**Visit note: supplier of slotted aluminium framing**

The customer sells frame parts to builders of small machines, who keep asking for a finished axis to slide a camera, a sensor or a light tool. He wants a belt-driven linear actuator in his 500 mm size, 500 a year.

**What it must do**
- Stroke at least 320 mm, level use only.
- Payload 2 kg, speed 250 mm/s, steady pull 26 N.
- Return to a position within 0.5 mm.
- Run eight-hour days indoors, in light dust, with no oiling by the user.

**What it must fit**
- Its body lies along a 500 mm frame member. Builders fix it with M5 screws and slot nuts on a 20 mm grid, at any place along that length and flat on a surface if they like.
- Payload brackets have M5 holes at 20 mm pitch.
- Builders already own 24 V, 2 A chopper drivers for two-phase steppers. The motor must be a NEMA 17 (M3 on a 31 mm square, 5 mm shaft standing out 24 mm), so that a spare can be found anywhere.
- Home switch, emergency stop and wiring are the builder's.

**Limits**
- 650 mm long, 110 mm wide and 75 mm high over everything, with room inside that height for the motor's plug.
- Mass 1.3 kg at most.

**Money**
He expects to pay about €120. We need a works cost of €75 or less, motor included.

**Our side**
We are a general small-series workshop with machining, sheet work, printing and an assembly bench. Within reach are the usual outside firms for castings, mouldings, pressings, profiles, springs, gears and surface treatment, and the catalogue houses.

**Design reasoning**

### What the 26 N does to the belt

The load is light: 2 kg is 20 N, or 5 N on each of four supports. The belt sets the harder cases. Near the motor, the run between motor and carriage is only 58 mm of about 1,085 mm of working belt. When the motor drives the carriage away, that run sheds 95% of the pull, or 25 N. I set 30 N in each run at rest, so 5 N remains. At 24 N it would go slack.

Both end axles therefore carry 60 N at rest. In work I size them for 60 + 26 = 86 N.

### A beam that is also the guide

The body must take slot nuts anywhere along 500 mm. Two 8 mm steel rods between end blocks would be cheap, but they offer no fixing along their length. With 10 N on each they sag 0.6 mm at mid-span (FL³/48EI). A ball rail would still need a slotted beam under it, and paying for both works against the €75.

I use a 20 x 40 V-slot extrusion in 6063-T6, on edge. Wheels run in its two upper side grooves, which leaves the underside and most of the lower side grooves for the builder. The belt returns through its hollow middle, out of the way.

### Where the motor goes

With an upright shaft, the belt would lie near the beam's top at 40 mm and the motor's far end 19 + 48 = 67 mm from it. Above, that is 107 mm high against 75 allowed. Below, it hangs 27 mm under the beam, which then cannot lie flat. So the shaft lies across the beam and the motor hangs beside it, 9 mm clear of the mounting surface. This sets the width: 67 mm on the motor's side plus 32.5 mm of carriage, 99.5 mm in all.

### Thirty teeth, to suit the beam

The axle height is 30 mm, level with the wheels. A 30-tooth GT2 pulley has a pitch radius of 9.55 mm. Its upper run leaves at 39.5 mm, in the open mouth of the top groove, and its return run lies at 20.5 mm, in the middle of the cavity.

Twenty teeth would ask less torque, but the upper run would sink to 36.4 mm, below the groove's lips, and a 6 mm belt would have to climb out between them through a 6.2 mm gap. Raising the axle by 3.2 mm to cure that puts the return run into the cavity's roof.

Thirty teeth give 60 mm a turn, so 250 mm/s is 250 rpm and a full step is 0.3 mm. The pull needs 26 N x 9.55 mm = 0.25 N m. The 48 mm long motor holds 0.56 N m.

### End plates on the side, not across the ends

Plates across the beam's ends would need an opening for the belt and a separate tensioner. Instead, an L-shaped plate lies against one side at each end, on four M5 screws and tee nuts. Sliding the motor's plate outward tensions the belt. The price is stroke, because the wheels stop against the plates' tails.

One plate, 80 x 50 x 3 mm in 6061-T6, serves both ends. It has the motor's four holes and the idler's hole in their middle. The belt pulls 11.5 mm from the plate's mid-thickness: 86 x 11.5 = 990 N mm. Across the first pair of rail holes, 29.4 mm of metal remains, which gives 22 MPa. Four screws at 1 N m clamp with about 1,000 N each. At a friction of 0.15 they hold 600 N against 86.

The motor stands off on four 10 mm spacers, 29 mm long. The end of its shaft is then flush with the pulley, and M3 x 35 screws enter the motor by 3 mm, one diameter. At the motor end of the stroke the climbing belt would rub the upper spacer beside the beam. That one has a milled flat, which leaves 1 mm.

### Carriage and wheels

The carriage is a 65 mm square plate, 3 mm thick, 2.5 mm above the beam. Four acetal V wheels, 23.9 mm across, each run on two sealed 625 bearings, so nothing needs oil. The two on the motor's side stand on plain 6 mm spacers. The other two stand on eccentrics with 0.7 mm of throw, which close the play.

Ten M5 holes are tapped in the plate, because no nut fits between it and the beam. Six of them form a 20 mm grid.

Each belt end goes over the plate's edge, down a slot and back under itself, teeth into teeth, and a cable tie closes the loop. A machined clamp at each end would add two parts to the cost.

### How the pieces are made at 500 a year

- **Beam:** extruded, sawn and anodised.
- **Plates:** laser cut, tumbled and anodised. The end plates have only clearance holes and need no machining. The carriage plate is also reamed and tapped.
- **Wheels and idler:** turned from acetal rod. At 2,000 wheels and 500 idlers a year, moulds would weigh on the price, and the bearing seats need a close press fit.
- **Spacers and eccentrics:** turned from bar.

Bearings, belt, pulley, motor, screws, shims and short spacers are bought. The wheel axles are M5 x 27, which pass the lock nuts by 1 mm. That length may have to be ordered or cut from 30.

### Cables

None moves. The motor has one six-way socket, facing up, for the builder's lead.

### Assembly and service

1. Press the bearings into the wheels and idler, with a shim or spacer between them.
2. Build the carriage, roll it on with the eccentrics open, and close them with an 8 mm spanner.
3. Slide in the tee nuts. Fix the pulley on the motor's shaft. Fit the motor to its plate, the relieved spacer held flat toward the belt, and the idler to the other.
4. Stand beam and plates on one flat table, which sets the height of both axles. Tighten the idler's plate.
5. Thread and tie the belt. Draw the motor's plate out with 60 N on a spring balance and tighten it.

Belt, wheels and motor can each be replaced with hand tools.

### Check against the brief

- **Stroke 320 mm:** met, 364 mm between the stops.
- **Size:** met, 584 x 99.5 x 57.5 mm against 650 x 110 x 75. The plug and its lead have 17.5 mm above the socket.
- **Mass 1.3 kg:** met, about 1.1 kg (beam 0.4, motor 0.38, the rest about 0.3).
- **Payload 2 kg:** to be tested on the wheels.
- **26 N at 250 mm/s:** the belt stays taut over the whole stroke. The motor's torque at 250 rpm on 24 V and 2 A is to be tested.
- **Return within 0.5 mm:** to be tested; I estimate 0.25 mm.
- **Frame fixing:** met. The groove below and the lower one on the motor's side are free over all 500 mm; the end plates cover about 40 mm at each end of the other. Where the carriage passes, brackets at the sides must stay below 18 mm, because the axle tips run 18.5 mm above the underside.
- **Payload brackets:** met up to 29 mm wide. Wider ones must clear axle heads that stand 1.5 mm proud, and loads over 70 mm long also the cable ties' heads, about 3 mm proud. Screws may enter 3 to 5 mm.
- **NEMA 17 and drivers:** the fit is met (M3 on a 31 mm square, 5 mm shaft standing out 24 mm, 2 A), but a spare from anywhere is missed. A plain motor is listed for only about half the 60 N side load, so spares need the same order text. Before release, a longer pulley must run in a further bearing in the motor's end plate, which leaves at least 86 x 11.5/34 = 29 N on the motor. The shaft's stiffness and any misalignment of its three bearings add to that. The M3 holes let the motor sit 0.2 mm out of line, which bends the shaft with at least 43 N at the plate (3EI x 0.2/(34² x 73.5)) and so puts 43 x 73.5/39.5 = 80 N on the motor's front bearing. How the motor is centred on the plate's bearing has to be worked out first, and whether a plain motor then bears the load is still to be checked. The model doesn't have this change yet: it still shows the shorter pulley without that bearing, and the same plate at both ends.
- **Eight-hour days, dust, no oiling:** the motor's front bearing sees 86 x 62/39.5 = 135 N. With a 1,140 N rating that is about 40,000 hours at 250 rpm. Wheel wear in dust is to be tested.
- **Level use:** met. There is no brake, so an upright axis would drop its load.
- **€75:** not costed. The parts list has to be priced before release, the specially ordered motor first. Wheels on the beam, one plate for both ends, tensioning by the plate and tied belt ends serve it, but the pulley's bearing will make the motor's plate a part of its own.

Weak spots still open:
- The motor is ordered for 60 N at 20 mm, but the shaft sees up to about 83 N when pulling toward the motor near that end. At 86 N the shaft bends to 86 x 22.5/12.27 = 158 MPa. Until the plate has its bearing, the order must name 86 N, and the motor's supplier must confirm this load.
- The short run goes slack above about 32 N of pull at the motor end, so the 59 N that the motor can hold at standstill is no working load. The builder's instructions must say so.
- The return run passes a lower motor spacer by 0.6 mm. That spacer needs a flat like the upper one's, which makes it 2.6 mm.
- There are no buffers. The wheels strike the plates if the builder's switch fails. Rubber buffers must go on the plates' tails; the stroke has 44 mm to spare for them.
- The plates have no locating pilot, so belt alignment depends on the assembly table. If the belt climbs a flange in a trial run, the plates need locating pins.

design.py (build123d, millimetres) builds the pieces and their assembly, and ends with product, the parts list, where each made piece names the folder of its shop programs. Its other words: bodies: what moves as one, the first standing still; joins: how the copies of a body hold; joints: a tree, each at 0 in the pose drawn; flexible: thin and springy; stops: copies that meet at the end of a range; couples: gears, screws, belts and cables; cables: drawn only; order: each copy with the way it comes from, and how far; show: about six seconds of the product at work; stands: false if it is held, hung or bolted down; mounted: what a wall, door or bench holds; in_place: wound, tied or threaded where it sits; carries: the load of its use; yearly: how many are made in a year; spec: the ratings, loads, sizes and flows of such a product; drives: what moves each axis; tools: tool points with their payload. Part 1 of 2:

FILE: design.py
"""Belt-driven linear actuator: a four-wheel carriage on a 20 x 40 x 500 V-slot rail, moved by a NEMA 17 stepper."""
import math

from build123d import *


# Rail: the V-slot 20 series section, for M5 tee nuts and 24 mm V wheels
RAIL_L = 500
RAIL_W = 20
RAIL_H = 40
RAIL_CORNER = 1.5
GRID = 20  # pitch of the grooves
GROOVE_MOUTH = 9.2  # a 90 degree vee
GROOVE_THROAT = 6.2
GROOVE_LIP = 1.8
GROOVE_ROOM = 11
GROOVE_DEPTH = 6.1
GROOVE_FLOOR = 5.7
RAIL_FILLET = 0.4
CORE_HOLE = 4.2  # tapping size of M5
LOW_Z = (RAIL_H - GRID) / 2  # the two side grooves
AXIS_Z = LOW_Z + GRID  # wheels, motor and idler lie level with the upper one

# Plates
PLATE_T = 3
PLATE_CORNER = 3
M5_CLEAR = 5.3
M3_CLEAR = 3.4
AXLE_HOLE = 5.1
LEAD_IN = 0.3
TAP_LEAD = 0.1  # a countersink just past the thread
END_L = 80
END_HEAD = 40  # the square part that carries the motor or the idler
END_NOTCH_R = 1.5
END_SCREW_X = (32, 32 + GRID)  # from the head's middle; the tee nuts stay inside the rail with the belt tight
TAKE_UP = 3  # the motor's plate is drawn out by this much to tighten the belt
MOTOR_X = -END_HEAD / 2 - TAKE_UP
IDLER_X = RAIL_L + END_HEAD / 2

CARRIAGE = 65
CARRIAGE_X = 251.5
HOLE_PITCH = 10
AXLE_PITCH = 40
ECCENTRIC_HOLE = 7.2
ECCENTRIC_BREAK = 0.1  # clears the collar's root, and leaves the hexagon a face to bear on
LONG_SLOT = (25.5, 5.1)  # length, width
END_SLOT = (9, 3)
END_SLOT_X = 27.5

# Spacers
SPACER_D = 10
SPACER_BORE = 5.3  # of the stock M5 spacers
MOTOR_SPACER_L = 29
# The belt climbs under one motor spacer, to 11.5 above the motor's axis at the end of the stroke. A flat leaves it 1 mm of room there.
RELIEF_W, RELIEF_AF = 9, 8  # along the spacer, and from the flat to the far side, for the eccentrics' spanner
WHEEL_SPACER_L = 6
IDLER_SPACER_L = 3
ECCENTRIC_AF = 8
ECCENTRIC_THROW = 0.7
ECCENTRIC_SET = 90  # degrees from the widest setting: a whole throw is left to open, and one to close
ECCENTRIC_BORE = 5.05
ECCENTRIC_FACE = 8.2  # the face that bears on the shim
ECCENTRIC_MARK = (1.5, 0.4)  # diameter, depth
COLLAR_D = ECCENTRIC_HOLE - 0.05
COLLAR_L = 2.5
COLLAR_LEAD = 0.2

# Ball bearing 625-2RS, its shim to DIN 988, and its seat in the wheels and the idler
BEARING_BORE, BEARING_D, BEARING_W = 5, 16, 5
BEARING_INNER, BEARING_SEAL, SEAL_RECESS, BEARING_PLAY = 8.5, 13.4, 0.3, 0.02
SHIM_BORE, SHIM_D, SHIM_T = 5.1, 10, 1
SEAT_D = BEARING_D - 0.08  # a press fit in acetal, 0.5% of strain
# The rib is as thick as the shim or spacer in it, so both bearings are pressed home on it, and the axle's clamp passes the balls by.
RIB_BORE = SHIM_D + 0.6  # keeps that shim or spacer within 0.3 of the axis, where the axle's tip finds it; the seals lie below the rib
SEAT_LEAD = 0.4

WHEEL_D = 23.9
WHEEL_W = 10.2
WHEEL_FLAT = 5.9
PRELOAD = 0.05  # the eccentrics press each wheel so far into its vee
WHEEL_Y = RAIL_W / 2 + WHEEL_D / 2 - (GROOVE_MOUTH - WHEEL_FLAT) / 2 - PRELOAD
WHEEL_STACK = 2 * BEARING_W + SHIM_T
WHEEL_RIB = (SHIM_T / 2, -SHIM_T / 2)  # its faces, from the wheel's middle
CARRIAGE_Z = AXIS_Z + WHEEL_STACK / 2 + SHIM_T + WHEEL_SPACER_L  # its underside

IDLER_D = 17.5
IDLER_FLANGE_D = 22
IDLER_W = 12
IDLER_FLANGE_T = 1.5
IDLER_PROUD = 1  # the bearing on the plate's side stands out by so much
IDLER_RIB = tuple(IDLER_W / 2 + IDLER_PROUD - BEARING_W - z for z in (0, IDLER_SPACER_L))  # a second spacer lies between the bearings

# Fasteners: the axles are tightened to 2 N m, the plate screws to 1 N m, and the M3 screws to 0.6 N m; all but the axles have thread lock
M5, M5_PITCH, M3, M3_PITCH = 5, 0.8, 3, 0.5
LOW_HEAD = (9, 1.5, 3)  # diameter, height, key
BUTTON_HEAD = (5.7, 1.65, 2)
PAN_HEAD = (5.5, 2.2)
AXLE_L = 27
IDLER_AXLE_L, PLATE_SCREW_L, MOTOR_SCREW_L = 25, 8, 35
CASE_SCREW_L, SET_SCREW_L = 41, 4
NUT_AF, NUT_HEX_H, NUT_H = 8, 3.5, 5
TEE_NUT = (15, 9.5, 1.5)
TEE_COLLAR = (6.5, 3.2)  # diameter, height over all: the screw takes its whole thread

# GT2 belt and pulley: 30 teeth between 22 mm flanges move the carriage 60 mm a turn
BELT_PULL = 26  # N, in steady work
# The short run sheds up to 95% of the pull, so it keeps 5 N at the rated pull, and the belt stays taut up to 50 N against either stop.
BELT_TENSION = 30  # N in each run, at rest
BELT_PITCH = 2
BELT_W = 6
BELT_BACK = 0.38  # outside the pitch line
BELT_LAND = 0.254  # inside the pitch line
BELT_TOOTH = ((0.58, 0), (0.45, 0.42), (0.2, 0.7))  # half a tooth: along the belt, below the land
BELT_TIP = BELT_LAND + BELT_TOOTH[-1][1]
PULLEY_TEETH = 30
PULLEY_R = PULLEY_TEETH * BELT_PITCH / (2 * math.pi)
IDLER_R = IDLER_D / 2 + BELT_TIP  # the teeth ride on the smooth tread
PULLEY_GROOVE = (1.3, 0.75)  # width, depth
PULLEY_FACE = 7
PULLEY_FLANGE_D, PULLEY_FLANGE_T = 22, 1.5
HUB_D, HUB_L = 14, 7.5
TIE_X = 38.5  # from the carriage's middle
TIE_W, TIE_T = 2.5, 1
TIE_HEAD = (4.4, 4.6, 3.6)
TAIL_X = 48  # where the folded end is cut off: five teeth interlock
BAR_X = (END_SLOT_X + END_SLOT[1] / 2, CARRIAGE / 2)  # each end is folded round the bar between its slot and the plate's edge
FOLD_R = 1  # of the pitch line, round the bar's edges and out of the tie
LAYERS = BELT_LAND + BELT_TIP + 0.05  # between the two pitch lines in the tie

# NEMA 17 stepper: z along the shaft from the front face, the socket toward +y
MOTOR_S = 42.3
MOTOR_BOLTS = 31
FRONT_L, STACK_L, REAR_L = 8, 30.5, 9.5
MOTOR_L = FRONT_L + STACK_L + REAR_L
CAP_CHAMFER = 4.2
CAP_WALL = 2
PILOT_D, PILOT_H = 22, 2
CAP_HOLE = 9
CAP_BOSS_D = 20
HEAD_SINK = (6, 2.5)
STACK_CORNER_D, STACK_BLEND = 50, 2
LAMINATION, LAMINATION_BREAK = 0.5, 0.06
SHAFT_D, SHAFT_L = 5, 24
SHAFT_FLAT, FLAT_L = 4.5, 16.5
POLES, POLE_TEETH, ROTOR_TEETH = 8, 6, 50
STATOR_BORE, SHOE_D, YOKE_AF, POLE_W, POLE_GAP = 26, 29.2, 38, 4.4, 1.3
TOOTH_GAP = (0.9, 0.6)  # width, depth
AIR_GAP = 0.1
FORMER_T, FORMER_WALL_H, FORMER_LIP_H = 0.6, 4.5, 3.5
COIL_T = 2.3
ROTOR_HALF_L, ROTOR_SPLIT = 14.5, 0.5
MAGNET_D, MAGNET_T = 22, 3
ROTOR_SPACER_D, ROTOR_SPACER_L = 7.5, 2.5
ROTOR_Z = -FRONT_L - STACK_L / 2
JOURNAL = ROTOR_SPLIT / 2 + ROTOR_HALF_L + ROTOR_SPACER_L  # from the rotor's middle to each bearing
WAVE_D, WAVE_BORE, WAVE_T, WAVE_H = 15.6, 12.8, 0.2, 0.9
SOCKET_W, SOCKET_T, SOCKET_FOOT, SOCKET_TOP = 16, 5.6, 19.2, 27.5  # takes a six-way JST PH plug
SOCKET_ROOM = (13.2, 6, 3.2)
SOCKET_WINDOW = 9.4
SOCKET_CORE = (0.8, 6.3, 4.7)  # two cored holes beside the window: diameter, x, z
PINS, PIN_PITCH, PIN_W, PIN_Y = 6, 2, 0.5, 20.3
BOARD_T, BOARD_TOP, BOARD_FOOT, BOARD_EARS = 1, 25.5, 15.3, 20
BOARD_Z = -FRONT_L - STACK_L - SOCKET_T
WIRE_D, LINK_R, LEAD_R, PAD_Y = 0.35, (15.7, 16.7), 16.2, 16.1
CROWN_Z = -FRONT_L - STACK_L - FORMER_T - COIL_T
POLE_STEP = 360 / POLES
PEG_D, POST_D, PEG_X, PEG_Y = 1.4, 2.8, 7.2, 17.2

UP = (Align.CENTER, Align.CENTER, Align.MIN)
DOWN = (Align.CENTER, Align.CENTER, Align.MAX)


def groove_corners():
    """One groove from one side of its mouth to the other: across, depth, corner radius."""
    shoulder = GROOVE_DEPTH - (GROOVE_ROOM - GROOVE_FLOOR) / 2
    half = [(GROOVE_MOUTH / 2, 0, 0), (GROOVE_THROAT / 2, (GROOVE_MOUTH - GROOVE_THROAT) / 2, 0), (GROOVE_THROAT / 2, GROOVE_LIP, 0),
            (GROOVE_ROOM / 2, GROOVE_LIP, RAIL_FILLET), (GROOVE_ROOM / 2, shoulder, RAIL_FILLET), (GROOVE_FLOOR / 2, GROOVE_DEPTH, RAIL_FILLET)]
    return [(-u, d, r) for u, d, r in half] + half[::-1]


def rail_outline():
    """The section's outside, anticlockwise: y, z, corner radius."""
    w, h = RAIL_W / 2, RAIL_H / 2
    half = [(w - d, z + u, r) for z in (-GRID / 2, GRID / 2) for u, d, r in groove_corners()]
    half += [(w, h, RAIL_CORNER), *[(-u, h - d, r) for u, d, r in groove_corners()], (-w, h, RAIL_CORNER)]
    return half + [(-y, -z, r) for y, z, r in half]


def rail_cavity():
    """The hollow middle, in which the belt returns: y, z, corner radius."""
    side, low, top = RAIL_W / 2 - GROOVE_LIP, (GRID - GROOVE_ROOM) / 2 - GROOVE_LIP, GROOVE_DEPTH
    quarter = [(side, low), (GROOVE_FLOOR / 2 + top - low, low), (GROOVE_FLOOR / 2, top)]
    half = quarter + [(-y, z) for y, z in quarter[::-1]]
    return [(way * y, way * z, RAIL_FILLET) for way in (1, -1) for y, z in half]


def rounded_polygon(corners):
    with BuildSketch() as outline:
        Polygon(*[(u, v) for u, v, _ in corners], align=None)
        for radius in {r for _, _, r in corners if r}:
            places = [Vector(u, v) for u, v, r in corners if r == radius]
            fillet([v for v in outline.vertices() if any((Vector(v) - p).length < 1e-6 for p in places)], radius)
    return outline.sketch


def make_rail():
    outline, cavity = rounded_polygon(rail_outline()), rounded_polygon(rail_cavity())
    with BuildPart() as rail:
        with BuildSketch(Plane.YZ):
            add(outline)
            add(cavity, mode=Mode.SUBTRACT)
            with GridLocations(0, GRID, 1, 2):
                Circle(CORE_HOLE / 2, mode=Mode.SUBTRACT)
        extrude(amount=RAIL_L)
    return rail.part


def end_plate_outline():
    """About the head's middle, the tail toward +x, anticlockwise: x, y, corner radius."""
    head, tail, top = END_HEAD / 2, END_L - END_HEAD / 2, RAIL_H - AXIS_Z
    return [(-head, -AXIS_Z, PLATE_CORNER), (tail, -AXIS_Z, PLATE_CORNER), (tail, top, PLATE_CORNER),
            (head, top, END_NOTCH_R), (head, head, PLATE_CORNER), (-head, head, PLATE_CORNER)]


MOTOR_HOLES = [(i * MOTOR_BOLTS / 2, j * MOTOR_BOLTS / 2) for i in (-1, 1) for j in (-1, 1)]  # NEMA 17 face
RAIL_HOLES = [(x, y) for x in END_SCREW_X for y in (-GRID, 0)]  # V-slot 20 grid


def make_end_plate():
    outline = rounded_polygon(end_plate_outline())
    with BuildPart() as plate:
        extrude(outline, amount=PLATE_T)
        with Locations((0, 0), *RAIL_HOLES):  # the idler's axle, and the screws into the rail
            Hole(M5_CLEAR / 2)
        with Locations(*MOTOR_HOLES):
            Hole(M3_CLEAR / 2)
    return plate.part


FIXED_AXLES = [(i * AXLE_PITCH / 2, -WHEEL_Y) for i in (-1, 1)]
ECCENTRIC_SEATS = [(i * AXLE_PITCH / 2, WHEEL_Y) for i in (-1, 1)]
SPARE_SEAT = (0, WHEEL_Y)  # for a three-wheel carriage
# Tapped M5 through, since no nut fits between plate and rail; the load's screws enter 3 to 5 mm
LOAD_HOLES = [(0, 0), (0, -AXLE_PITCH / 2), *[(i * HOLE_PITCH, j * AXLE_PITCH / 2) for i in (-1, 1) for j in (-1, 0, 1)], *[(0, j * HOLE_PITCH) for j in (-1, 1)]]
LONG_SLOTS = [(i * AXLE_PITCH / 2, 0) for i in (-1, 1)]
END_SLOTS = [(i * END_SLOT_X, j * AXLE_PITCH / 2) for i in (-1, 1) for j in (-1, 0, 1)]  # the belt takes the middle ones


def make_carriage_plate():
    with BuildPart() as plate:
        with BuildSketch():
            RectangleRounded(CARRIAGE, CARRIAGE, PLATE_CORNER)
            with Locations(*LONG_SLOTS):
                SlotOverall(*LONG_SLOT, rotation=90, mode=Mode.SUBTRACT)
            with Locations(*END_SLOTS):
                SlotOverall(*END_SLOT, rotation=90, mode=Mode.SUBTRACT)
        extrude(amount=PLATE_T)
        with Locations(*[(x, y, PLATE_T) for x, y in LOAD_HOLES]):
            CounterSinkHole(M5 / 2, M5 / 2 + TAP_LEAD, counter_sink_angle=90)
        with Locations(*[(x, y, PLATE_T) for x, y in FIXED_AXLES]):
            CounterSinkHole(AXLE_HOLE / 2, AXLE_HOLE / 2 + LEAD_IN, counter_sink_angle=90)
        with Locations(*[Location((x, y, 0), (180, 0, 0)) for x, y in (*ECCENTRIC_SEATS, SPARE_SEAT)]):
            CounterSinkHole(ECCENTRIC_HOLE / 2, ECCENTRIC_HOLE / 2 + ECCENTRIC_BREAK, counter_sink_angle=90)
    return plate.part


def spacer(length, bore):
    with BuildPart() as sleeve:
        Cylinder(SPACER_D / 2, length, align=UP)
        Hole(bore / 2)
        chamfer(sleeve.edges().filter_by(GeomType.CIRCLE), LEAD_IN)
    return sleeve.part


def make_motor_spacer():
    return spacer(MOTOR_SPACER_L, M3_CLEAR)  # the bore centres it on its M3 screw


def make_relieved_spacer():
    """The upper motor spacer on the rail's side, with its flat over the belt."""
    plain = make_motor_spacer()
    with BuildPart() as sleeve:
        add(plain)
        with Locations((0, SPACER_D / 2 - RELIEF_AF, -MOTOR_Y)):
            Box(SPACER_D, SPACER_D, RELIEF_W, align=(Align.CENTER, Align.MAX, Align.CENTER), mode=Mode.SUBTRACT)
    return sleeve.part


def make_wheel_spacer():
    return spacer(WHEEL_SPACER_L, SPACER_BORE)


def make_idler_spacer():
    return spacer(IDLER_SPACER_L, SPACER_BORE)


def make_eccentric_spacer():
    with BuildPart() as eccentric:
        with BuildSketch():
            RegularPolygon(ECCENTRIC_AF / 2, 6, major_radius=False)  # for an 8 mm spanner
        extrude(amount=-WHEEL_SPACER_L)
        with Locations((0, 0, -WHEEL_SPACER_L)):  # takes the hexagon's corners off at 45 degrees
            Cone(ECCENTRIC_FACE / 2, ECCENTRIC_FACE / 2 + WHEEL_SPACER_L, WHEEL_SPACER_L, align=UP, mode=Mode.INTERSECT)
        Cylinder(COLLAR_D / 2, COLLAR_L, align=UP)
        chamfer(eccentric.edges().sort_by(Axis.Z)[-1], COLLAR_LEAD)
        with Locations((0, ECCENTRIC_THROW)):
            Hole(ECCENTRIC_BORE / 2)
        with Locations(Location((0, -ECCENTRIC_AF / 2, -WHEEL_SPACER_L / 2), (90, 0, 0))):  # marks the thick side
            Hole(ECCENTRIC_MARK[0] / 2, ECCENTRIC_MARK[1])
    return eccentric.part


def shell(tread, rib):
    """A wheel, turned from the upper half of its tread (radius, z) and two bearing seats that end on the rib's faces."""
    face = tread[-1][1]
    upper, lower = [[*[(r, way * z) for r, z in (*tread, (SEAT_D / 2 + SEAT_LEAD, face), (SEAT_D / 2, face - SEAT_LEAD))], (SEAT_D / 2, floor), (RIB_BORE / 2, floor)]
                    for way, floor in zip((1, -1), rib)]
    with BuildPart() as wheel:
        with BuildSketch(Plane.XZ):
            Polygon(*upper, *lower[::-1], align=None)
        revolve(axis=Axis.Z)
    return wheel.part


def make_v_wheel():
    flank = (WHEEL_W - WHEEL_FLAT) / 2
    return shell([(WHEEL_D / 2, WHEEL_FLAT / 2), (WHEEL_D / 2 - flank, WHEEL_W / 2)], WHEEL_RIB)


def make_idler():
    inside = IDLER_W / 2 - IDLER_FLANGE_T
    return shell([(IDLER_D / 2, inside), (IDLER_FLANGE_D / 2, inside), (IDLER_FLANGE_D / 2, IDLER_W / 2 - LEAD_IN), (IDLER_FLANGE_D / 2 - LEAD_IN, IDLER_W / 2)], IDLER_RIB)


def ring(outside, bore, length):
    with BuildPart() as part:
        Cylinder(outside / 2, length, align=UP)
        Hole(bore / 2)
    return part.part


def make_bearing_inner_ring():
    return ring(BEARING_INNER, BEARING_BORE, BEARING_W)


def make_bearing_outer_ring():
    with BuildPart() as outer:
        Cylinder(BEARING_D / 2, BEARING_W, align=UP)
        chamfer(outer.edges().filter_by(GeomType.CIRCLE), LEAD_IN)
        with Locations((0, 0, 0), (0, 0, BEARING_W)):  # the seals lie below the rings' faces
            Cylinder(BEARING_SEAL / 2, 2 * SEAL_RECESS, mode=Mode.SUBTRACT)
        Hole((BEARING_INNER + BEARING_PLAY) / 2)
    return outer.part


def make_shim():
    return ring(SHIM_D, SHIM_BORE, SHIM_T)


def shank(d, length):
    with BuildPart() as part:
        Cylinder(d / 2, length, align=DOWN)
        chamfer(part.edges().sort_by(Axis.Z)[0], 0.12 * d)
    return part.part


def hexagon_socket(key, top, depth):
    with BuildPart() as part:
        with BuildSketch(Plane.XY.offset(top)):
            RegularPolygon(key / 2, 6, major_radius=False)
        extrude(amount=-depth)
    return part.part


def low_head_screw(length):
    d, high, key = LOW_HEAD
    stem, socket = shank(M5, length), hexagon_socket(key, high, 2.5)
    with BuildPart() as screw:
        Cylinder(d / 2, high, align=UP)
        fillet(screw.edges().sort_by(Axis.Z)[-1], 0.6)
        add(stem)
        add(socket, mode=Mode.SUBTRACT)
    return screw.part


def make_axle_screw():
    return low_head_screw(AXLE_L)


def make_idler_screw():
    return low_head_screw(IDLER_AXLE_L)


def make_plate_screw():
    return low_head_screw(PLATE_SCREW_L)


def make_motor_screw():
    d, high, key = BUTTON_HEAD
    stem, socket = shank(M3, MOTOR_SCREW_L), hexagon_socket(key, high, 1.1)
    with BuildPart() as screw:
        with BuildSketch(Plane.XZ):
            with BuildLine():
                Polyline((0.6 * key, high), (0, high), (0, 0), (d / 2, 0), (d / 2, 0.25))
                RadiusArc((d / 2, 0.25), (0.6 * key, high), -d / 2)
            make_face()
        revolve(axis=Axis.Z)
        add(stem)
        add(socket, mode=Mode.SUBTRACT)
    return screw.part


def make_set_screw():
    stem, socket = shank(M3, SET_SCREW_L), hexagon_socket(1.5, 0, 1.6)
    with BuildPart() as screw:
        add(stem)
        add(socket, mode=Mode.SUBTRACT)
    return screw.part


def make_lock_nut():
    flat = NUT_AF / 2
    with BuildPart() as nut:
        with BuildSketch(Plane.XZ):
            Polygon((M5 / 2, 0), (flat - 0.1, 0), (flat + 0.7, 0.45), (flat + 0.7, NUT_HEX_H - 0.45), (flat - 0.2, NUT_HEX_H),
                    (flat - 0.2, NUT_H - 0.5), (flat - 0.7, NUT_H), (M5 / 2, NUT_H), align=None)
        revolve(axis=Axis.Z)
        with BuildSketch():
            RegularPolygon(flat, 6, major_radius=False)
        extrude(amount=NUT_H, mode=Mode.INTERSECT)
    return nut.part


def make_tee_nut():
    with BuildPart() as nut:
        with BuildSketch():
            RectangleRounded(*TEE_NUT[:2], 1)
        extrude(amount=-TEE_NUT[2])
        Cylinder(TEE_COLLAR[0] / 2, TEE_COLLAR[1], align=DOWN)
        Hole(M5 / 2)
    return nut.part


SET_SCREW_Z = -PULLEY_FACE / 2 - PULLEY_FLANGE_T - HUB_L / 2
SET_SCREWS = [((0, 1, 0), SHAFT_FLAT - SHAFT_D / 2), ((-1, 0, 0), SHAFT_D / 2)]  # direction, and where the tip bears: one on the flat


def make_pulley():
    """The middle of the teeth lies on z = 0, the hub below; the set screws point along -x and +y."""
    tip, (wide, deep) = PULLEY_R - BELT_LAND, PULLEY_GROOVE
    hub_top = -PULLEY_FACE / 2 - PULLEY_FLANGE_T
    with BuildPart() as pulley:
        with BuildSketch():
            Circle(tip)
            with PolarLocations(tip, PULLEY_TEETH, start_angle=90):
                SlotOverall(2 * deep, wide, mode=Mode.SUBTRACT)
        extrude(amount=PULLEY_FACE / 2, both=True)
        with Locations((0, 0, hub_top), (0, 0, PULLEY_FACE / 2)):
            Cylinder(PULLEY_FLANGE_D / 2, PULLEY_FLANGE_T, align=UP)
        with Locations((0, 0, hub_top)):
            Cylinder(HUB_D / 2, HUB_L, align=DOWN)
        Hole(SHAFT_D / 2)
        chamfer(pulley.edges().group_by(Axis.Z)[0], LEAD_IN)
        with Locations(*[Plane((0, 0, SET_SCREW_Z), z_dir=way) for way, _ in SET_SCREWS]):
            Cylinder(M3 / 2, HUB_D, align=UP, mode=Mode.SUBTRACT)
    return pulley.part


TOOTH = [*[(-u, BELT_LAND + d) for u, d in BELT_TOOTH], *[(u, BELT_LAND + d) for u, d in BELT_TOOTH[::-1]]]  # along the pitch line, inside it


def heading(a, b):
    """Of the taut run between two bends. A bend is x, height and the pitch line's radius, negative where the belt bends over its back."""
    return math.atan2(b[1] - a[1], b[0] - a[0]) - math.asin((a[2] - b[2]) / math.dist(a[:2], b[:2]))


def beside(bend, angle, out=0, on=0):
    """Where the belt heads at that angle on a bend: so far outside the pitch line, and so far straight on."""
    x, z, r = bend
    return x - (r + out) * math.sin(angle) + on * math.cos(angle), z + (r + out) * math.cos(angle) + on * math.sin(angle)


class BeltWay:
    """A taut pitch line along a row of bends, with the teeth on its right."""

    def __init__(self, *bends):
        self.bends = bends
        self.headings = [heading(a, b) for a, b in zip(bends, bends[1:])]
        self.runs = [math.dist(beside(a, angle), beside(b, angle)) for a, b, angle in zip(bends, bends[1:], self.headings)]
        self.wraps = [0, *[math.copysign(1, r) * (come - go) % math.tau * abs(r) for (_, _, r), come, go in zip(bends[1:], self.headings, self.headings[1:])]]
        self.leaves = [sum(self.wraps[:k + 1]) + sum(self.runs[:k]) for k in range(len(self.runs))]  # how far along it each run begins
        self.length = self.leaves[-1] + self.runs[-1]

    def point(self, s, out):
        """So far along the pitch line, and so far outside it."""
        k = sum(s > at + run for at, run in zip(self.leaves[:-1], self.runs))
        bend, angle, past = self.bends[k], self.headings[k], s - self.leaves[k]
        return beside(bend, angle, out, past) if past >= 0 else beside(bend, angle - past / bend[2], out)


# Each run rises straight from its wheel and aims at the middle of the carriage's bar, which the two layers of the fold pull alike.
PULLEY_BEND, IDLER_BEND = (MOTOR_X, AXIS_Z, PULLEY_R), (IDLER_X, AXIS_Z, IDLER_R)
BAR = (-sum(BAR_X) / 2, CARRIAGE_Z + PLATE_T / 2, 0)  # on the motor's side, from the carriage's middle
RISE = heading(PULLEY_BEND, (CARRIAGE_X + BAR[0], *BAR[1:]))


def along_run(x, out):
    """So far from the carriage's middle on the run that comes from the motor, and so far above its pitch line."""
    return beside(BAR, RISE, out, -x - BAR[0])


TIE_MOUTH = TIE_X - TIE_W / 2
IN_TIE = Pos(*along_run(TIE_X, -LAYERS / 2)) * Rot(Z=math.degrees(RISE)) * Rot(X=-90)
ROOT = along_run(TAIL_X + BELT_PITCH / 2, 0)  # half a tooth beyond the tail, so that the two layers interlock
FOLD = BeltWay((*ROOT, 0), (*along_run(TIE_MOUTH, FOLD_R), -FOLD_R), *[(-BAR_X[i], CARRIAGE_Z + j * PLATE_T, FOLD_R) for i, j in ((1, 1), (0, 1), (0, 0), (1, 0))],
               (*along_run(TIE_MOUTH, -LAYERS - FOLD_R), -FOLD_R), (*along_run(TAIL_X, -LAYERS), 0))
ROUND_WHEELS = BeltWay((CARRIAGE_X - ROOT[0], ROOT[1], 0), IDLER_BEND, PULLEY_BEND, (CARRIAGE_X + ROOT[0], ROOT[1], 0))
BELT_L = BELT_PITCH * round((ROUND_WHEELS.length + 2 * FOLD.length) / BELT_PITCH)


def belt_stretch(way, tooth_at):
    """Belt along that way, y being the height, with a tooth at that place and whole teeth from there to both ends."""
    teeth = set()
    for reach in (-tooth_at, way.length - tooth_at):
        count = math.ceil(abs(reach) / BELT_PITCH)
        teeth |= {tooth_at + k * reach / (count - 0.5) for k in range(count)}
    inside = [(0, BELT_BACK), (0, -BELT_LAND), *[(s + u, -depth) for s in sorted(teeth) for u, depth in TOOTH], (way.length, -BELT_LAND), (way.length, BELT_BACK)]
    face = Wire.make_polygon([way.point(*p) for p in inside], close=False)
    with BuildLine() as back:
        for at, wrap, run in zip(way.leaves, way.wraps, way.runs):
            if wrap:
                ThreePointArc(*[way.point(at - wrap * part, BELT_BACK) for part in (1, 0.5, 0)])
            Line(way.point(at, BELT_BACK), way.point(at + run, BELT_BACK))
    with BuildPart() as belt:
        extrude(Pos(0, 0, -BELT_W / 2) * Face(Wire([*back.edges(), *face.edges()])), amount=BELT_W, dir=(0, 0, 1), clean=False)
    return belt.part


def make_belt():
    """From one folded end round the idler, back through the rail's cavity, round the pulley and up to the other; a tooth lies in the pulley's top groove."""
    return belt_stretch(ROUND_WHEELS, ROUND_WHEELS.leaves[-1] + ROUND_WHEELS.headings[-1] * PULLEY_R)


def make_belt_end():
    """About the carriage's middle: through the tie, over the plate's edge, down the slot and back under itself."""
    fold = belt_stretch(FOLD, BELT_PITCH / 2)
    with BuildPart() as end:
        add(fold)
        with Locations(IN_TIE):  # the tie squeezes the teeth of both layers into each other
            Box(TIE_W, BELT_W, LAYERS)
    return end.part


def make_cable_tie():
    """Drawn tight round both layers of the belt, which runs along x; the tail is cut off 0.5 above the head."""
    high = LAYERS + 2 * BELT_BACK
    with BuildPart() as tie:
        with BuildSketch(Plane.YZ):
            RectangleRounded(BELT_W + 2 * TIE_T, high + 2 * TIE_T, 1.4 * TIE_T)
            Rectangle(BELT_W, high, mode=Mode.SUBTRACT)
        extrude(amount=TIE_W / 2, both=True)
        with Locations((0, (BELT_W + TIE_T) / 2 - TIE_T, high / 2)):
            head = Box(*TIE_HEAD, align=UP)
            fillet(head.edges().group_by(Axis.Z)[-1] + head.edges().filter_by(Axis.Z), 0.8)
            Box(TIE_W, TIE_T, TIE_HEAD[2] + 0.5, align=UP)
    return tie.part


def cap_outline():
    with BuildSketch() as outline:
        Rectangle(MOTOR_S, MOTOR_S)
        chamfer(outline.vertices(), CAP_CHAMFER)
        fillet(outline.vertices(), 1)
    return outline.sketch


def octagon(across_flats):
    with BuildSketch() as outline:
        RegularPolygon(across_flats / 2, POLES, major_radius=False, rotation=POLE_STEP / 2)
    return outline.sketch


def make_motor_front_cap():
    """The NEMA 17 face: M3 on a 31 mm square, round a 22 mm pilot."""
    outline, room = cap_outline(), octagon(YOKE_AF + 0.1)
    seat = ROTOR_Z + JOURNAL
    with BuildPart() as cap:
        extrude(outline, amount=-FRONT_L)
        chamfer(cap.edges().group_by(Axis.Z)[-1], LEAD_IN)
        Cylinder(PILOT_D / 2, PILOT_H, align=UP)
        extrude(Pos(0, 0, -FRONT_L) * room, amount=FRONT_L - CAP_WALL, mode=Mode.SUBTRACT)
        Cylinder(CAP_BOSS_D / 2, -seat, align=DOWN)
        with Locations((0, 0, seat)):
            Cylinder(BEARING_D / 2, BEARING_W, align=UP, mode=Mode.SUBTRACT)
        Hole(CAP_HOLE / 2)
        with Locations(*MOTOR_HOLES):  # tapped M3 right through, for the case screws and the mounting screws
            Hole(M3 / 2)
    return cap.part


def make_motor_rear_cap():
    outline, room = cap_outline(), octagon(YOKE_AF + 0.1)
    seat = ROTOR_Z - JOURNAL + MOTOR_L
    with BuildPart() as cap:
        extrude(outline, amount=REAR_L)
        chamfer(cap.edges().group_by(Axis.Z)[0], LEAD_IN)
        with BuildSketch():  # the tab that backs the socket
            with Locations((0, BOARD_TOP / 2)):
                RectangleRounded(SOCKET_W - 0.4, BOARD_TOP, 0.6)
        extrude(amount=CAP_WALL)
        with BuildSketch(Plane.XY.offset(CAP_WALL)):
            add(room)
            with Locations((0, MOTOR_S / 2)):
                Rectangle(SOCKET_W + 0.4, MOTOR_S / 2)
        extrude(amount=REAR_L, mode=Mode.SUBTRACT)
        Cylinder(CAP_BOSS_D / 2, seat, align=UP)
        with Locations(*[(x, y, CAP_WALL) for x, y in MOTOR_HOLES]):
            Cylinder(HEAD_SINK[0] / 2 + 1, HEAD_SINK[1], align=UP)
        with Locations((0, 0, seat)):
            Cylinder(BEARING_D / 2, BEARING_W + WAVE_H, align=DOWN, mode=Mode.SUBTRACT)
        Hole(CAP_HOLE / 2)
        with Locations(*[Location(p, (180, 0, 0)) for p in MOTOR_HOLES]):
            CounterBoreHole(M3_CLEAR / 2, HEAD_SINK[0] / 2, HEAD_SINK[1])
    return cap.part


def winding_slots(lining, bore):
    """The eight slots between the poles, inside a lining so thick, with their mouths and a bore."""
    yoke = octagon(YOKE_AF - 2 * lining)
    with BuildSketch() as slots:
        add(yoke)
        Circle(SHOE_D / 2 + lining, mode=Mode.SUBTRACT)
        with PolarLocations(YOKE_AF / 2, POLES):
            Rectangle(YOKE_AF / 2, POLE_W + 2 * lining, mode=Mode.SUBTRACT)
        with PolarLocations(SHOE_D / 2, POLES, start_angle=POLE_STEP / 2):
            Rectangle(2 * (SHOE_D - STATOR_BORE), POLE_GAP)
        Circle(bore / 2)
    return slots.sketch


def make_motor_stator():
    slots = winding_slots(0, STATOR_BORE)
    gaps = [p * POLE_STEP + 360 / ROTOR_TEETH * (k - POLE_TEETH / 2) for p in range(POLES) for k in range(1, POLE_TEETH)]
    with BuildSketch() as outline:
        Rectangle(MOTOR_S, MOTOR_S)
        Circle(STACK_CORNER_D / 2, mode=Mode.INTERSECT)
        fillet(outline.vertices(), STACK_BLEND)
    rims = (offset(outline.sketch, -LAMINATION_BREAK), outline.sketch)
    layers = [Pos(0, 0, k * LAMINATION / 2) * rims[k % 2] for k in range(round(2 * STACK_L / LAMINATION) + 1)]
    with BuildPart() as stack:
        loft(layers, ruled=True)  # the laminations' edges show all round
        with BuildSketch():
            add(slots)
            with Locations(*[Rot(Z=a) * Pos(STATOR_BORE / 2, 0) for a in gaps]):
                Rectangle(2 * TOOTH_GAP[1], TOOTH_GAP[0])
            with Locations(*MOTOR_HOLES):
                Circle(M3_CLEAR / 2)
        extrude(amount=STACK_L, mode=Mode.SUBTRACT)
    return stack.part


def make_motor_former():
    """Lines half of the stack and covers its end, which lies on z = 0."""
    lip_bore = SHOE_D - 2 * FORMER_T
    yoke, inside = octagon(YOKE_AF), octagon(YOKE_AF - 2 * FORMER_T)
    iron, copper = winding_slots(0, STATOR_BORE), winding_slots(FORMER_T, lip_bore)
    with BuildPart() as former:
        extrude(yoke, amount=FORMER_WALL_H)
        extrude(Pos(0, 0, FORMER_T) * inside, amount=FORMER_WALL_H, mode=Mode.SUBTRACT)
        Cylinder(SHOE_D / 2 + FORMER_T, FORMER_LIP_H, align=UP)
        extrude(iron, amount=-STACK_L / 2)
        extrude(copper, amount=STACK_L, both=True, mode=Mode.SUBTRACT)
    return former.part


def make_motor_rear_former():
    plain = make_motor_former()
    with BuildPart() as former:
        add(plain)
        with Locations((-PEG_X, PEG_Y, FORMER_T), (PEG_X, PEG_Y, FORMER_T)):  # two posts carry the board
            Cylinder(POST_D / 2, SOCKET_T - FORMER_T, align=UP)
            Cylinder(PEG_D / 2, SOCKET_T + BOARD_T - FORMER_T, align=UP)
    return former.part


COIL_R = (SHOE_D / 2 + FORMER_T, YOKE_AF / 2 - FORMER_T)


def make_motor_coil():
    core = (POLE_W + 2 * FORMER_T, STACK_L + 2 * FORMER_T)
    with BuildPart() as coil:
        with BuildSketch(Plane.YZ.offset(COIL_R[0])):
            RectangleRounded(core[0] + 2 * COIL_T, core[1] + 2 * COIL_T, COIL_T)
            Rectangle(*core, mode=Mode.SUBTRACT)
        extrude(amount=COIL_R[1] - COIL_R[0])
    return coil.part


def make_motor_rotor_half():
    r = STATOR_BORE / 2 - AIR_GAP
    with BuildPart() as half:
        with BuildSketch(Plane.XY.offset(ROTOR_SPLIT / 2)):
            Circle(r)
            with PolarLocations(r, ROTOR_TEETH):
                Rectangle(2 * TOOTH_GAP[1], TOOTH_GAP[0], mode=Mode.SUBTRACT)
        extrude(amount=ROTOR_HALF_L)
        Cylinder(MAGNET_D / 2, MAGNET_T, mode=Mode.SUBTRACT)
        Hole(SHAFT_D / 2)
    return half.part


def make_motor_magnet():
    return ring(MAGNET_D, SHAFT_D, MAGNET_T)


def make_motor_rotor_spacer():
    return ring(ROTOR_SPACER_D, SHAFT_D, ROTOR_SPACER_L)


def make_motor_shaft():
    back = ROTOR_Z - JOURNAL - BEARING_W
    with BuildPart() as shaft:
        with Locations((0, 0, back)):
            Cylinder(SHAFT_D / 2, SHAFT_L - back, align=UP)
        chamfer(shaft.edges().filter_by(GeomType.CIRCLE), LEAD_IN)
        with Locations((0, SHAFT_FLAT, SHAFT_L)):
            Box(SHAFT_D, SHAFT_D, FLAT_L, align=DOWN, mode=Mode.SUBTRACT)
    return shaft.part


def make_motor_wave_washer():
    rise, turns = (WAVE_H - WAVE_T) / 2, [math.radians(10 * k) for k in range(36)]
    rims = [Edge.make_spline([(d / 2 * math.cos(a), d / 2 * math.sin(a), rise + rise * math.cos(3 * a)) for a in turns], periodic=True) for d in (WAVE_BORE, WAVE_D)]
    with BuildPart() as washer:
        extrude(Face.make_surface_from_curves(*rims), amount=WAVE_T, dir=(0, 0, 1))
    return washer.part


def make_motor_case_screw():
    d, high = PAN_HEAD
    stem = shank(M3, CASE_SCREW_L)
    with BuildPart() as screw:
        Cylinder(d / 2, high, align=UP)
        fillet(screw.edges().sort_by(Axis.Z)[-1], 1.1)
        add(stem)
        with Locations((0, 0, high), Location((0, 0, high), (0, 0, 90))):  # cross recess
            Box(3.2, 0.7, 1.4, align=DOWN, mode=Mode.SUBTRACT)
    return screw.part


PIN_X = [PIN_PITCH * (k - (PINS - 1) / 2) for k in range(PINS)]
PIN_Z = 2.2  # above the board


def make_motor_board():
    w, shoulder = SOCKET_W / 2 - 0.2, YOKE_AF / 2 - 0.5
    with BuildPart() as board:
        with BuildSketch():
            half = [(BOARD_EARS / 2, BOARD_FOOT), (BOARD_EARS / 2, BOARD_FOOT + 1), (w, shoulder), (w, BOARD_TOP)]
            Polygon(*half, *[(-x, y) for x, y in half[::-1]], align=None)
            with Locations((-PEG_X, PEG_Y), (PEG_X, PEG_Y)):
                Circle(PEG_D / 2, mode=Mode.SUBTRACT)
            with Locations(*[(x, PIN_Y) for x in PIN_X]):
                Circle(0.75 * PIN_W, mode=Mode.SUBTRACT)
        extrude(amount=-BOARD_T)
    return board.part


def make_motor_socket_pin():
    with BuildPart() as pin:
        with Locations((0, PIN_Y - PIN_W / 2, PIN_Z)):
            Box(PIN_W, SOCKET_TOP - PIN_Y - 1, PIN_W, align=(Align.CENTER, Align.MIN, Align.CENTER))
        with Locations((0, PIN_Y, PIN_Z)):
            Box(PIN_W, PIN_W, PIN_Z + BOARD_T + 0.2, align=DOWN)
    return pin.part


def make_motor_socket():
    pin, top = make_motor_socket_pin(), (Align.CENTER, Align.MAX, Align.CENTER)
    with BuildPart() as socket:
        with Locations((0, SOCKET_TOP, SOCKET_T / 2)):
            Box(SOCKET_W, SOCKET_TOP - SOCKET_FOOT, SOCKET_T, align=top)
        with Locations((0, SOCKET_TOP, PIN_Z)):
            Box(*SOCKET_ROOM, align=top, mode=Mode.SUBTRACT)
        with Locations(*[Location((i * SOCKET_CORE[1], SOCKET_TOP, SOCKET_CORE[2]), (-90, 0, 0)) for i in (-1, 1)]):
            Hole(SOCKET_CORE[0] / 2, SOCKET_ROOM[1])
        with Locations((0, SOCKET_TOP, SOCKET_T)):  # the window for the plug's ribs
            Box(SOCKET_WINDOW, SOCKET_ROOM[1], SOCKET_T, align=top, mode=Mode.SUBTRACT)
        with Locations(*[(x, 0) for x in PIN_X]):
            add(pin, mode=Mode.SUBTRACT)
    return socket.part

# Places. The rail runs along x from its motor end; the end plates lie on its +y side.
FLIP = Rot(180, 0, 0)
TOWARD_PLATES = Plane((0, 0, 0), (-1, 0, 0), (0, 1, 0)).location  # z becomes +y, and y stays upright
PLATE_Y = RAIL_W / 2
MOTOR_Y = PLATE_Y - MOTOR_SPACER_L
motor = Pos(MOTOR_X, MOTOR_Y, AXIS_Z) * TOWARD_PLATES
OVER_BELT = (-MOTOR_BOLTS / 2, MOTOR_BOLTS / 2)  # on the motor's face
pulley = Pos(MOTOR_X, 0, AXIS_Z) * TOWARD_PLATES
idler = Pos(IDLER_X, 0, AXIS_Z) * TOWARD_PLATES
carriage = Pos(CARRIAGE_X, 0, CARRIAGE_Z)
PLATE_SCREWS = [(origin + way * x, AXIS_Z + y) for origin, way in ((MOTOR_X, 1), (IDLER_X, -1)) for x, y in RAIL_HOLES]
THROWN = Vector(0, ECCENTRIC_THROW).rotate(Axis.Z, -ECCENTRIC_SET)
WHEELS = [(CARRIAGE_X + x, y) for x, y in FIXED_AXLES] + [(CARRIAGE_X + x + THROWN.X, y + THROWN.Y) for x, y in ECCENTRIC_SEATS]
wheels = [Pos(x, y, AXIS_Z) for x, y in WHEELS]
bearings = [hub * Pos(0, 0, z) for hub, rib in [*[(w, WHEEL_RIB) for w in wheels], (idler, IDLER_RIB)] for z in (rib[0], rib[1] - BEARING_W)]
motor_bearings = [motor * Pos(0, 0, ROTOR_Z + z) for z in (JOURNAL, -JOURNAL - BEARING_W)]
belt_ends = [Pos(CARRIAGE_X, 0, 0) * Rot(Z=a) * Rot(X=90) for a in (0, 180)]

# The stroke ends where a wheel meets the tail of an end plate.
WHEEL_REACH = math.sqrt((WHEEL_D / 2) ** 2 - (WHEEL_Y - PLATE_Y - PLATE_T) ** 2)
TAIL = END_L - END_HEAD / 2
STROKE = [round(MOTOR_X + TAIL + WHEEL_REACH - WHEELS[2][0], 2), round(IDLER_X - TAIL - WHEEL_REACH - WHEELS[3][0], 2)]

if __name__ == "__main__":
    end_plate, motor_spacer, wheel_spacer, eccentric = make_end_plate(), make_motor_spacer(), make_wheel_spacer(), make_eccentric_spacer()
    v_wheel, inner_ring, outer_ring, shim = make_v_wheel(), make_bearing_inner_ring(), make_bearing_outer_ring(), make_shim()
    axle_screw, plate_screw, motor_screw, set_screw = make_axle_screw(), make_plate_screw(), make_motor_screw(), make_set_screw()
    lock_nut, tee_nut, belt_end, cable_tie = make_lock_nut(), make_tee_nut(), make_belt_end(), make_cable_tie()
    coil, rotor_half, rotor_spacer = make_motor_coil(), make_motor_rotor_half(), make_motor_rotor_spacer()
    case_screw, socket_pin, idler_spacer = make_motor_case_screw(), make_motor_socket_pin(), make_idler_spacer()
    assembly = Compound(children=[
        Pos(0, 0, RAIL_H / 2) * make_rail(),  # Rail-1
        Pos(MOTOR_X, PLATE_Y + PLATE_T, AXIS_Z) * Rot(X=90) * end_plate,  # End plate-1
        Pos(IDLER_X, PLATE_Y, AXIS_Z) * TOWARD_PLATES * end_plate,  # End plate-2
        *[Pos(x, PLATE_Y + PLATE_T, z) * TOWARD_PLATES * plate_screw for x, z in PLATE_SCREWS],  # Plate screw
        *[Pos(x, PLATE_Y - GROOVE_LIP, z) * TOWARD_PLATES * tee_nut for x, z in PLATE_SCREWS],  # Tee nut
        *[motor * Pos(*hole) * motor_spacer for hole in MOTOR_HOLES if hole != OVER_BELT],  # Motor spacer
        motor * Pos(*OVER_BELT) * make_relieved_spacer(),  # Relieved spacer-1
        *[motor * Pos(x, y, MOTOR_SPACER_L + PLATE_T) * motor_screw for x, y in MOTOR_HOLES],  # Motor screw
        motor * make_motor_front_cap(),  # Motor front cap-1
        motor * Pos(0, 0, -FRONT_L - STACK_L) * make_motor_stator(),  # Motor stator-1
        motor * Pos(0, 0, -MOTOR_L) * make_motor_rear_cap(),  # Motor rear cap-1
        motor * Pos(0, 0, -FRONT_L) * make_motor_former(),  # Motor former-1
        motor * Pos(0, 0, -FRONT_L - STACK_L) * Rot(Y=180) * make_motor_rear_former(),  # Motor rear former-1
        *[motor * Pos(0, 0, ROTOR_Z) * Rot(Z=k * POLE_STEP) * coil for k in range(POLES)],  # Motor coil
        motor * make_motor_shaft(),  # Motor shaft-1
        motor * Pos(0, 0, ROTOR_Z) * rotor_half,  # Motor rotor half-1
        motor * Pos(0, 0, ROTOR_Z) * Rot(Z=180 / ROTOR_TEETH) * FLIP * rotor_half,  # Motor rotor half-2
        motor * Pos(0, 0, ROTOR_Z - MAGNET_T / 2) * make_motor_magnet(),  # Motor magnet-1
        *[motor * Pos(0, 0, ROTOR_Z + z) * rotor_spacer for z in (JOURNAL - ROTOR_SPACER_L, -JOURNAL)],  # Motor rotor spacer
        *[place * inner_ring for place in motor_bearings],  # Motor bearing inner ring
        *[place * outer_ring for place in motor_bearings],  # Motor bearing outer ring
        motor_bearings[1] * Pos(0, 0, -WAVE_H) * make_motor_wave_washer(),  # Motor wave washer-1
        *[motor * Pos(x, y, HEAD_SINK[1] - MOTOR_L) * FLIP * case_screw for x, y in MOTOR_HOLES],  # Motor case screw
        motor * Pos(0, 0, BOARD_Z) * make_motor_board(),  # Motor board-1
        motor * Pos(0, 0, BOARD_Z) * make_motor_socket(),  # Motor socket-1
        *[motor * Pos(x, 0, BOARD_Z) * socket_pin for x in PIN_X],  # Motor socket pin
        pulley * make_pulley(),  # Pulley-1
        *[pulley * Plane(Vector(way) * (tip + SET_SCREW_L) + Vector(0, 0, SET_SCREW_Z), z_dir=way).location * set_screw for way, tip in SET_SCREWS],  # Set screw
        carriage * make_carriage_plate(),  # Carriage plate-1
        *[Pos(x, y, CARRIAGE_Z - WHEEL_SPACER_L) * wheel_spacer for x, y in WHEELS[:2]],  # Wheel spacer
        *[carriage * Pos(x, y) * Rot(Z=-ECCENTRIC_SET) * eccentric for x, y in ECCENTRIC_SEATS],  # Eccentric spacer
        *[place * v_wheel for place in wheels],  # V wheel
        idler * make_idler(),  # Idler-1
        *[idler * Pos(0, 0, z) * idler_spacer for z in (PLATE_Y - IDLER_SPACER_L, IDLER_RIB[1])],  # Idler spacer
        *[place * inner_ring for place in bearings],  # Bearing inner ring
        *[place * outer_ring for place in bearings],  # Bearing outer ring
        *[place * Pos(0, 0, z) * shim for place in wheels for z in (WHEEL_STACK / 2, -SHIM_T / 2)],  # Shim
        *[Pos(x, y, CARRIAGE_Z + PLATE_T) * axle_screw for x, y in WHEELS],  # Axle screw
        idler * Pos(0, 0, PLATE_Y + PLATE_T) * make_idler_screw(),  # Idler screw-1
        *[place * FLIP * lock_nut for place in bearings[1::2]],  # Lock nut
        Rot(X=90) * make_belt(),  # Belt-1
        *[place * belt_end for place in belt_ends],  # Belt end
        *[place * IN_TIE * cable_tie for place in belt_ends],  # Cable tie
    ])


def copies(piece, *numbers):
    return [f"{piece}-{n}" for n in numbers]


def thread(male, d, start, end):
    return {"male": male, "d": d, "pitch": M5_PITCH if d == M5 else M3_PITCH, "from": list(start), "to": list(end)}


def bought_screw(length, grams):
    return {"bought": f"low-head socket screw M5 x {length}", "material": "steel", "finish": "blackened steel", "grams": grams,
            "threads": [thread(True, M5, (0, 0, 0), (0, 0, -length))]}


def bought_spacer(length, grams):
    return {"bought": f"aluminium round spacer M5 x {length}, plain, outside {SPACER_D}", "material": "aluminium", "finish": "aluminium", "grams": grams}


# The motor is ordered for the belt's side load, about twice what a plain NEMA 17 is listed for. That load bends the shaft to 110 MPa,
# closes the air gap by 0.02, and puts 94 N on the front 625 bearing, whose rating of 1140 N gives it over 100,000 hours at 250 rpm.
def motor_part(material, finish, grams, **more):
    return {"bought": f"NEMA 17 stepper motor, 42 x 48, D shaft 5, 0.56 N m, 2 A, side load {2 * BELT_TENSION} N at 20 mm, six-way socket",
            "material": material, "finish": finish, "grams": grams, **more}


def bearing(n):
    return [f"Bearing inner ring-{n}", f"Bearing outer ring-{n}"]


def fitted_shell(name, copy, n, between, way):
    """Two bearings pressed home on the rib from both sides, with a shim or spacer between their inner rings."""
    back = [-v for v in way]
    return {"group": name, "steps": [{"put": [copy]}, {"put": bearing(2 * n), "from": back, "travel": 10},
                                     {"put": [between], "from": way, "travel": 10}, {"put": bearing(2 * n - 1), "from": way, "travel": 10}]}


def wire_point(radius, degrees, z, way):
    """A point of a winding wire at the motor's rear, and its heading: round the shaft, and along it."""
    turned = motor * Rot(Z=degrees)
    at = (turned * Pos(radius, 0, z)).position
    return ["frame", list(at), list(((turned * Pos(radius, way[0], z + way[1])).position - at).normalized())]


def coil_link(k):
    """From coil k over its neighbour to the next coil of the same phase."""
    r, a = LINK_R[k % 2], k * POLE_STEP
    return [wire_point(r, a + 4, CROWN_Z, (1, -0.4)), *[wire_point(r, a + n * POLE_STEP / 2, CROWN_Z - 0.9, (1, 0)) for n in (1, 2, 3)], wire_point(r, a + 2 * POLE_STEP - 4, CROWN_Z, (1, 0.4))]


def coil_lead(k, pin):
    """From coil k to the board's pad below that pin."""
    r, a, pad = math.hypot(PIN_X[pin - 1], PAD_Y), k * POLE_STEP, math.degrees(math.atan2(PAD_Y, PIN_X[pin - 1]))
    way, steps = math.copysign(1, pad - a), int(abs(pad - a) / 20)
    if not steps:
        return [wire_point(r, pad, z, (0, -1)) for z in (CROWN_Z, BOARD_Z)]
    return [wire_point(LEAD_R, a - 4 * way, CROWN_Z, (way, -0.6)), *[wire_point(LEAD_R, a + (pad - a) * n / (steps + 1), CROWN_Z - 1.4 - 0.2 * k, (way, 0)) for n in range(1, steps + 1)],
            wire_point(r, pad, BOARD_Z, (way, -0.6))]


BELT = {"bought": f"timing belt GT2, 6 wide, open, {BELT_L} long", "material": "rubber", "finish": "black rubber", "flexible": True}
MOTOR_FIXED = ["Motor front cap-1", "Motor stator-1", "Motor rear cap-1", "Motor former-1", "Motor rear former-1", *copies("Motor coil", *range(1, POLES + 1)),
               *copies("Motor bearing outer ring", 1, 2), "Motor wave washer-1", *copies("Motor case screw", 1, 2, 3, 4), "Motor board-1", "Motor socket-1",
               *copies("Motor socket pin", *range(1, PINS + 1))]
MOTOR_TURNING = ["Motor shaft-1", *copies("Motor rotor half", 1, 2), "Motor magnet-1", *copies("Motor rotor spacer", 1, 2), *copies("Motor bearing inner ring", 1, 2)]
HOLDING_TORQUE = 0.56  # N m
PAYLOAD = 2  # kg
FOUR = (1, 2, 3, 4)
X, Y, Z, MINUS_X, MINUS_Y, MINUS_Z = [1, 0, 0], [0, 1, 0], [0, 0, 1], [-1, 0, 0], [0, -1, 0], [0, 0, -1]

product = {
    "name": "Belt-driven linear actuator, 500 mm",
    "yearly": 500,
    "pieces": {
        "Rail": {"folder": "rail", "material": "aluminium 6063-T6", "finish": "aluminium"},
        "End plate": {"folder": "end_plate", "material": "aluminium 6061-T6", "finish": "black anodised"},
        "Carriage plate": {"folder": "carriage_plate", "material": "aluminium 6061-T6", "finish": "black anodised",
                           "threads": [thread(False, M5, (x, y, PLATE_T), (x, y, 0)) for x, y in LOAD_HOLES]},
        "Motor spacer": {"folder": "motor_spacer", "material": "aluminium 6061-T6", "finish": "aluminium"},
        "Relieved spacer": {"folder": "relieved_spacer", "material": "aluminium 6061-T6", "finish": "aluminium"},
        "Wheel spacer": bought_spacer(WHEEL_SPACER_L, 0.9),
        "Idler spacer": bought_spacer(IDLER_SPACER_L, 0.45),
        "Eccentric spacer": {"folder": "eccentric_spacer", "material": "stainless steel 303", "finish": "stainless steel"},
        "V wheel": {"folder": "v_wheel", "material": "acetal (POM)", "finish": "black plastic"},
        "Idler": {"folder": "idler", "material": "acetal (POM)", "finish": "black plastic"},
        "Bearing inner ring": {"bought": "BEARING 625"},
        "Bearing outer ring": {"bought": "BEARING 625"},
        "Shim": {"bought": "shim ring 5 x 10 x 1, steel, DIN 988", "material": "steel", "finish": "bright steel", "grams": 0.45},
        "Axle screw": bought_screw(AXLE_L, 4.7),
        "Idler screw": bought_screw(IDLER_AXLE_L, 4.4),
        "Plate screw": bought_screw(PLATE_SCREW_L, 1.8),
        "Motor screw": {"bought": f"ISO7380 M3x{MOTOR_SCREW_L}", "finish": "blackened steel"},
        "Set screw": {"bought": f"ISO4026 M3x{SET_SCREW_L}", "finish": "blackened steel"},
        "Lock nut": {"bought": "nylon-insert lock nut M5, DIN 985", "material": "steel", "finish": "zinc steel", "grams": 1.2, "threads": [thread(False, M5, (0, 0, 0), (0, 0, NUT_H))]},
        "Tee nut": {"bought": "sliding tee nut M5 for V-slot 20", "material": "steel", "finish": "zinc steel", "grams": 1.6, "threads": [thread(False, M5, (0, 0, 0), (0, 0, -TEE_COLLAR[1]))]},
        "Pulley": {"bought": "timing pulley GT2, 30 teeth, 6 mm belt, bore 5", "material": "aluminium 6061", "finish": "aluminium", "grams": 9.8,
                   "threads": [thread(False, M3, *[Vector(way) * r + Vector(0, 0, SET_SCREW_Z) for r in (SHAFT_D / 2, HUB_D / 2)]) for way, _ in SET_SCREWS]},
        # One bought length without a seam: its two folded ends ride with the carriage, and the rest lies on pulley and idler.
        "Belt": {**BELT, "grams": 7.8},
        "Belt end": {**BELT, "grams": 0.35},
        "Cable tie": {"bought": "cable tie 2.5 x 100, nylon, 80 N", "material": "pa66", "finish": "#e4e24e plastic", "grams": 0.15, "flexible": True},
        "Motor front cap": motor_part("die-cast aluminium", "aluminium", 19, threads=[thread(False, M3, (x, y, 0), (x, y, -FRONT_L)) for x, y in MOTOR_HOLES]),
        "Motor stator": motor_part("laminated steel", "black paint", 165),
        "Motor rear cap": motor_part("die-cast aluminium", "aluminium", 20),
        "Motor former": motor_part("pa66", "white plastic", 2.5),
        "Motor rear former": motor_part("pa66", "white plastic", 2.5),
        "Motor coil": motor_part("enamelled copper wire", "copper", 3.5),
        "Motor shaft": motor_part("stainless steel 303", "ground steel", 10),
        "Motor rotor half": motor_part("laminated steel", "bright steel", 50),
        "Motor magnet": motor_part("neodymium", "nickel", 8),
        "Motor rotor spacer": motor_part("pa66", "white plastic", 0.1),
        "Motor bearing inner ring": motor_part("bearing steel", "ground steel", 1.4),
        "Motor bearing outer ring": motor_part("bearing steel", "ground steel", 3.4),
        "Motor wave washer": motor_part("spring steel", "blackened steel", 0.1, flexible=True),
        "Motor case screw": motor_part("steel", "zinc steel", 2.6, threads=[thread(True, M3, (0, 0, 0), (0, 0, -CASE_SCREW_L))]),
        "Motor board": motor_part("FR4", "green plastic", 0.3),
        "Motor socket": motor_part("pa66", "white plastic", 0.4),
        "Motor socket pin": motor_part("brass", "tin", 0.02),
    },
    "bodies": {
        "frame": ["Rail-1"],
        "carriage": ["Carriage plate-1", *copies("Wheel spacer", 1, 2), *copies("Eccentric spacer", 1, 2), *copies("Axle screw", *FOUR), *copies("Lock nut", *FOUR),
                     *copies("Shim", *range(1, 9)), *copies("Bearing inner ring", *range(1, 9)), *copies("Belt end", 1, 2), *copies("Cable tie", 1, 2)],
        "rotor": [*MOTOR_TURNING, "Pulley-1", *copies("Set screw", 1, 2)],
        "idler": ["Idler-1", *copies("Bearing outer ring", 9, 10)],
        **{f"wheel {n}": [f"V wheel-{n}", *copies("Bearing outer ring", 2 * n - 1, 2 * n)] for n in FOUR},
    },
    # Each tie shuts the belt's end into an eye round the carriage's bar; the eye is captive there, and pulls on the bar.
    "joins": [*[[f"Bearing outer ring-{k}", f"V wheel-{n}", "press"] for n in FOUR for k in (2 * n - 1, 2 * n)],
              *[[f"Bearing outer ring-{k}", "Idler-1", "press"] for k in (9, 10)],
              *[[f"Cable tie-{n}", f"Belt end-{n}", "tie"] for n in (1, 2)]],
    "joints": [
        {"name": "travel", "type": "slide", "on": "frame", "moves": "carriage", "at": [CARRIAGE_X, 0, AXIS_Z], "axis": X, "range": STROKE},
        {"name": "motor", "type": "hinge", "on": "frame", "moves": "rotor", "at": [MOTOR_X, 0, AXIS_Z], "axis": Y},
        {"name": "idler", "type": "hinge", "on": "frame", "moves": "idler", "at": [IDLER_X, 0, AXIS_Z], "axis": Y},
        *[{"name": f"wheel {n}", "type": "hinge", "on": "carriage", "moves": f"wheel {n}", "at": [x, y, AXIS_Z], "axis": Z} for n, (x, y) in zip(FOUR, WHEELS)],
    ],
    "stops": [{"joint": "travel", "at": STROKE[0], "between": ["V wheel-3", "End plate-1"]}, {"joint": "travel", "at": STROKE[1], "between": ["V wheel-4", "End plate-2"]}],
    "couples": [
        # The motor drives the carriage through both tied ends of the belt, 60 mm a turn.
        {"follows": "motor", "drive": "travel", "ratio": 360 / (PULLEY_TEETH * BELT_PITCH), "between": ["Pulley-1", "Carriage plate-1"], "belt": "Belt-1"},
        {"follows": "idler", "drive": "motor", "between": ["Idler-1", "Pulley-1"], "belt": "Belt-1"},
        *[{"follows": f"wheel {n}", "drive": "travel", "between": [f"V wheel-{n}", "Rail-1"], "friction": True} for n in FOUR],
    ],
    # Rated: the belt's working pull. Peak: the motor's holding torque at the pulley's pitch radius, at standstill only. Speed: 250 rpm.
    "drives": [{"joint": "travel", "by": ["Motor stator-1", "Motor rotor half-1"], "rated": BELT_PULL, "peak": round(1000 * HOLDING_TORQUE / PULLEY_R), "speed": 250, "brake": False}],
    "tools": [{"on": "Carriage plate-1", "at": [CARRIAGE_X, 0, CARRIAGE_Z + PLATE_T], "payload_kg": PAYLOAD}],
    # Supply: 24 V from the user's chopper driver, 2 A a phase, through the motor's six-way socket, which bears 2 A a pin.
    # Phase A (pins 1 and 4) runs through coils 4, 6, 8 and 2 in series, phase B (pins 3 and 6) through coils 3, 5, 7 and 1.
    # The axis has no brake, encoder, sensor, fan or guard. The user's stop button cuts the driver's supply.
    "cables": [{"d": WIRE_D, "finish": "copper", "through": way} for way in [*map(coil_link, range(2, POLES)), coil_lead(3, 1), coil_lead(2, 3), coil_lead(1, 4), coil_lead(0, 6)]],
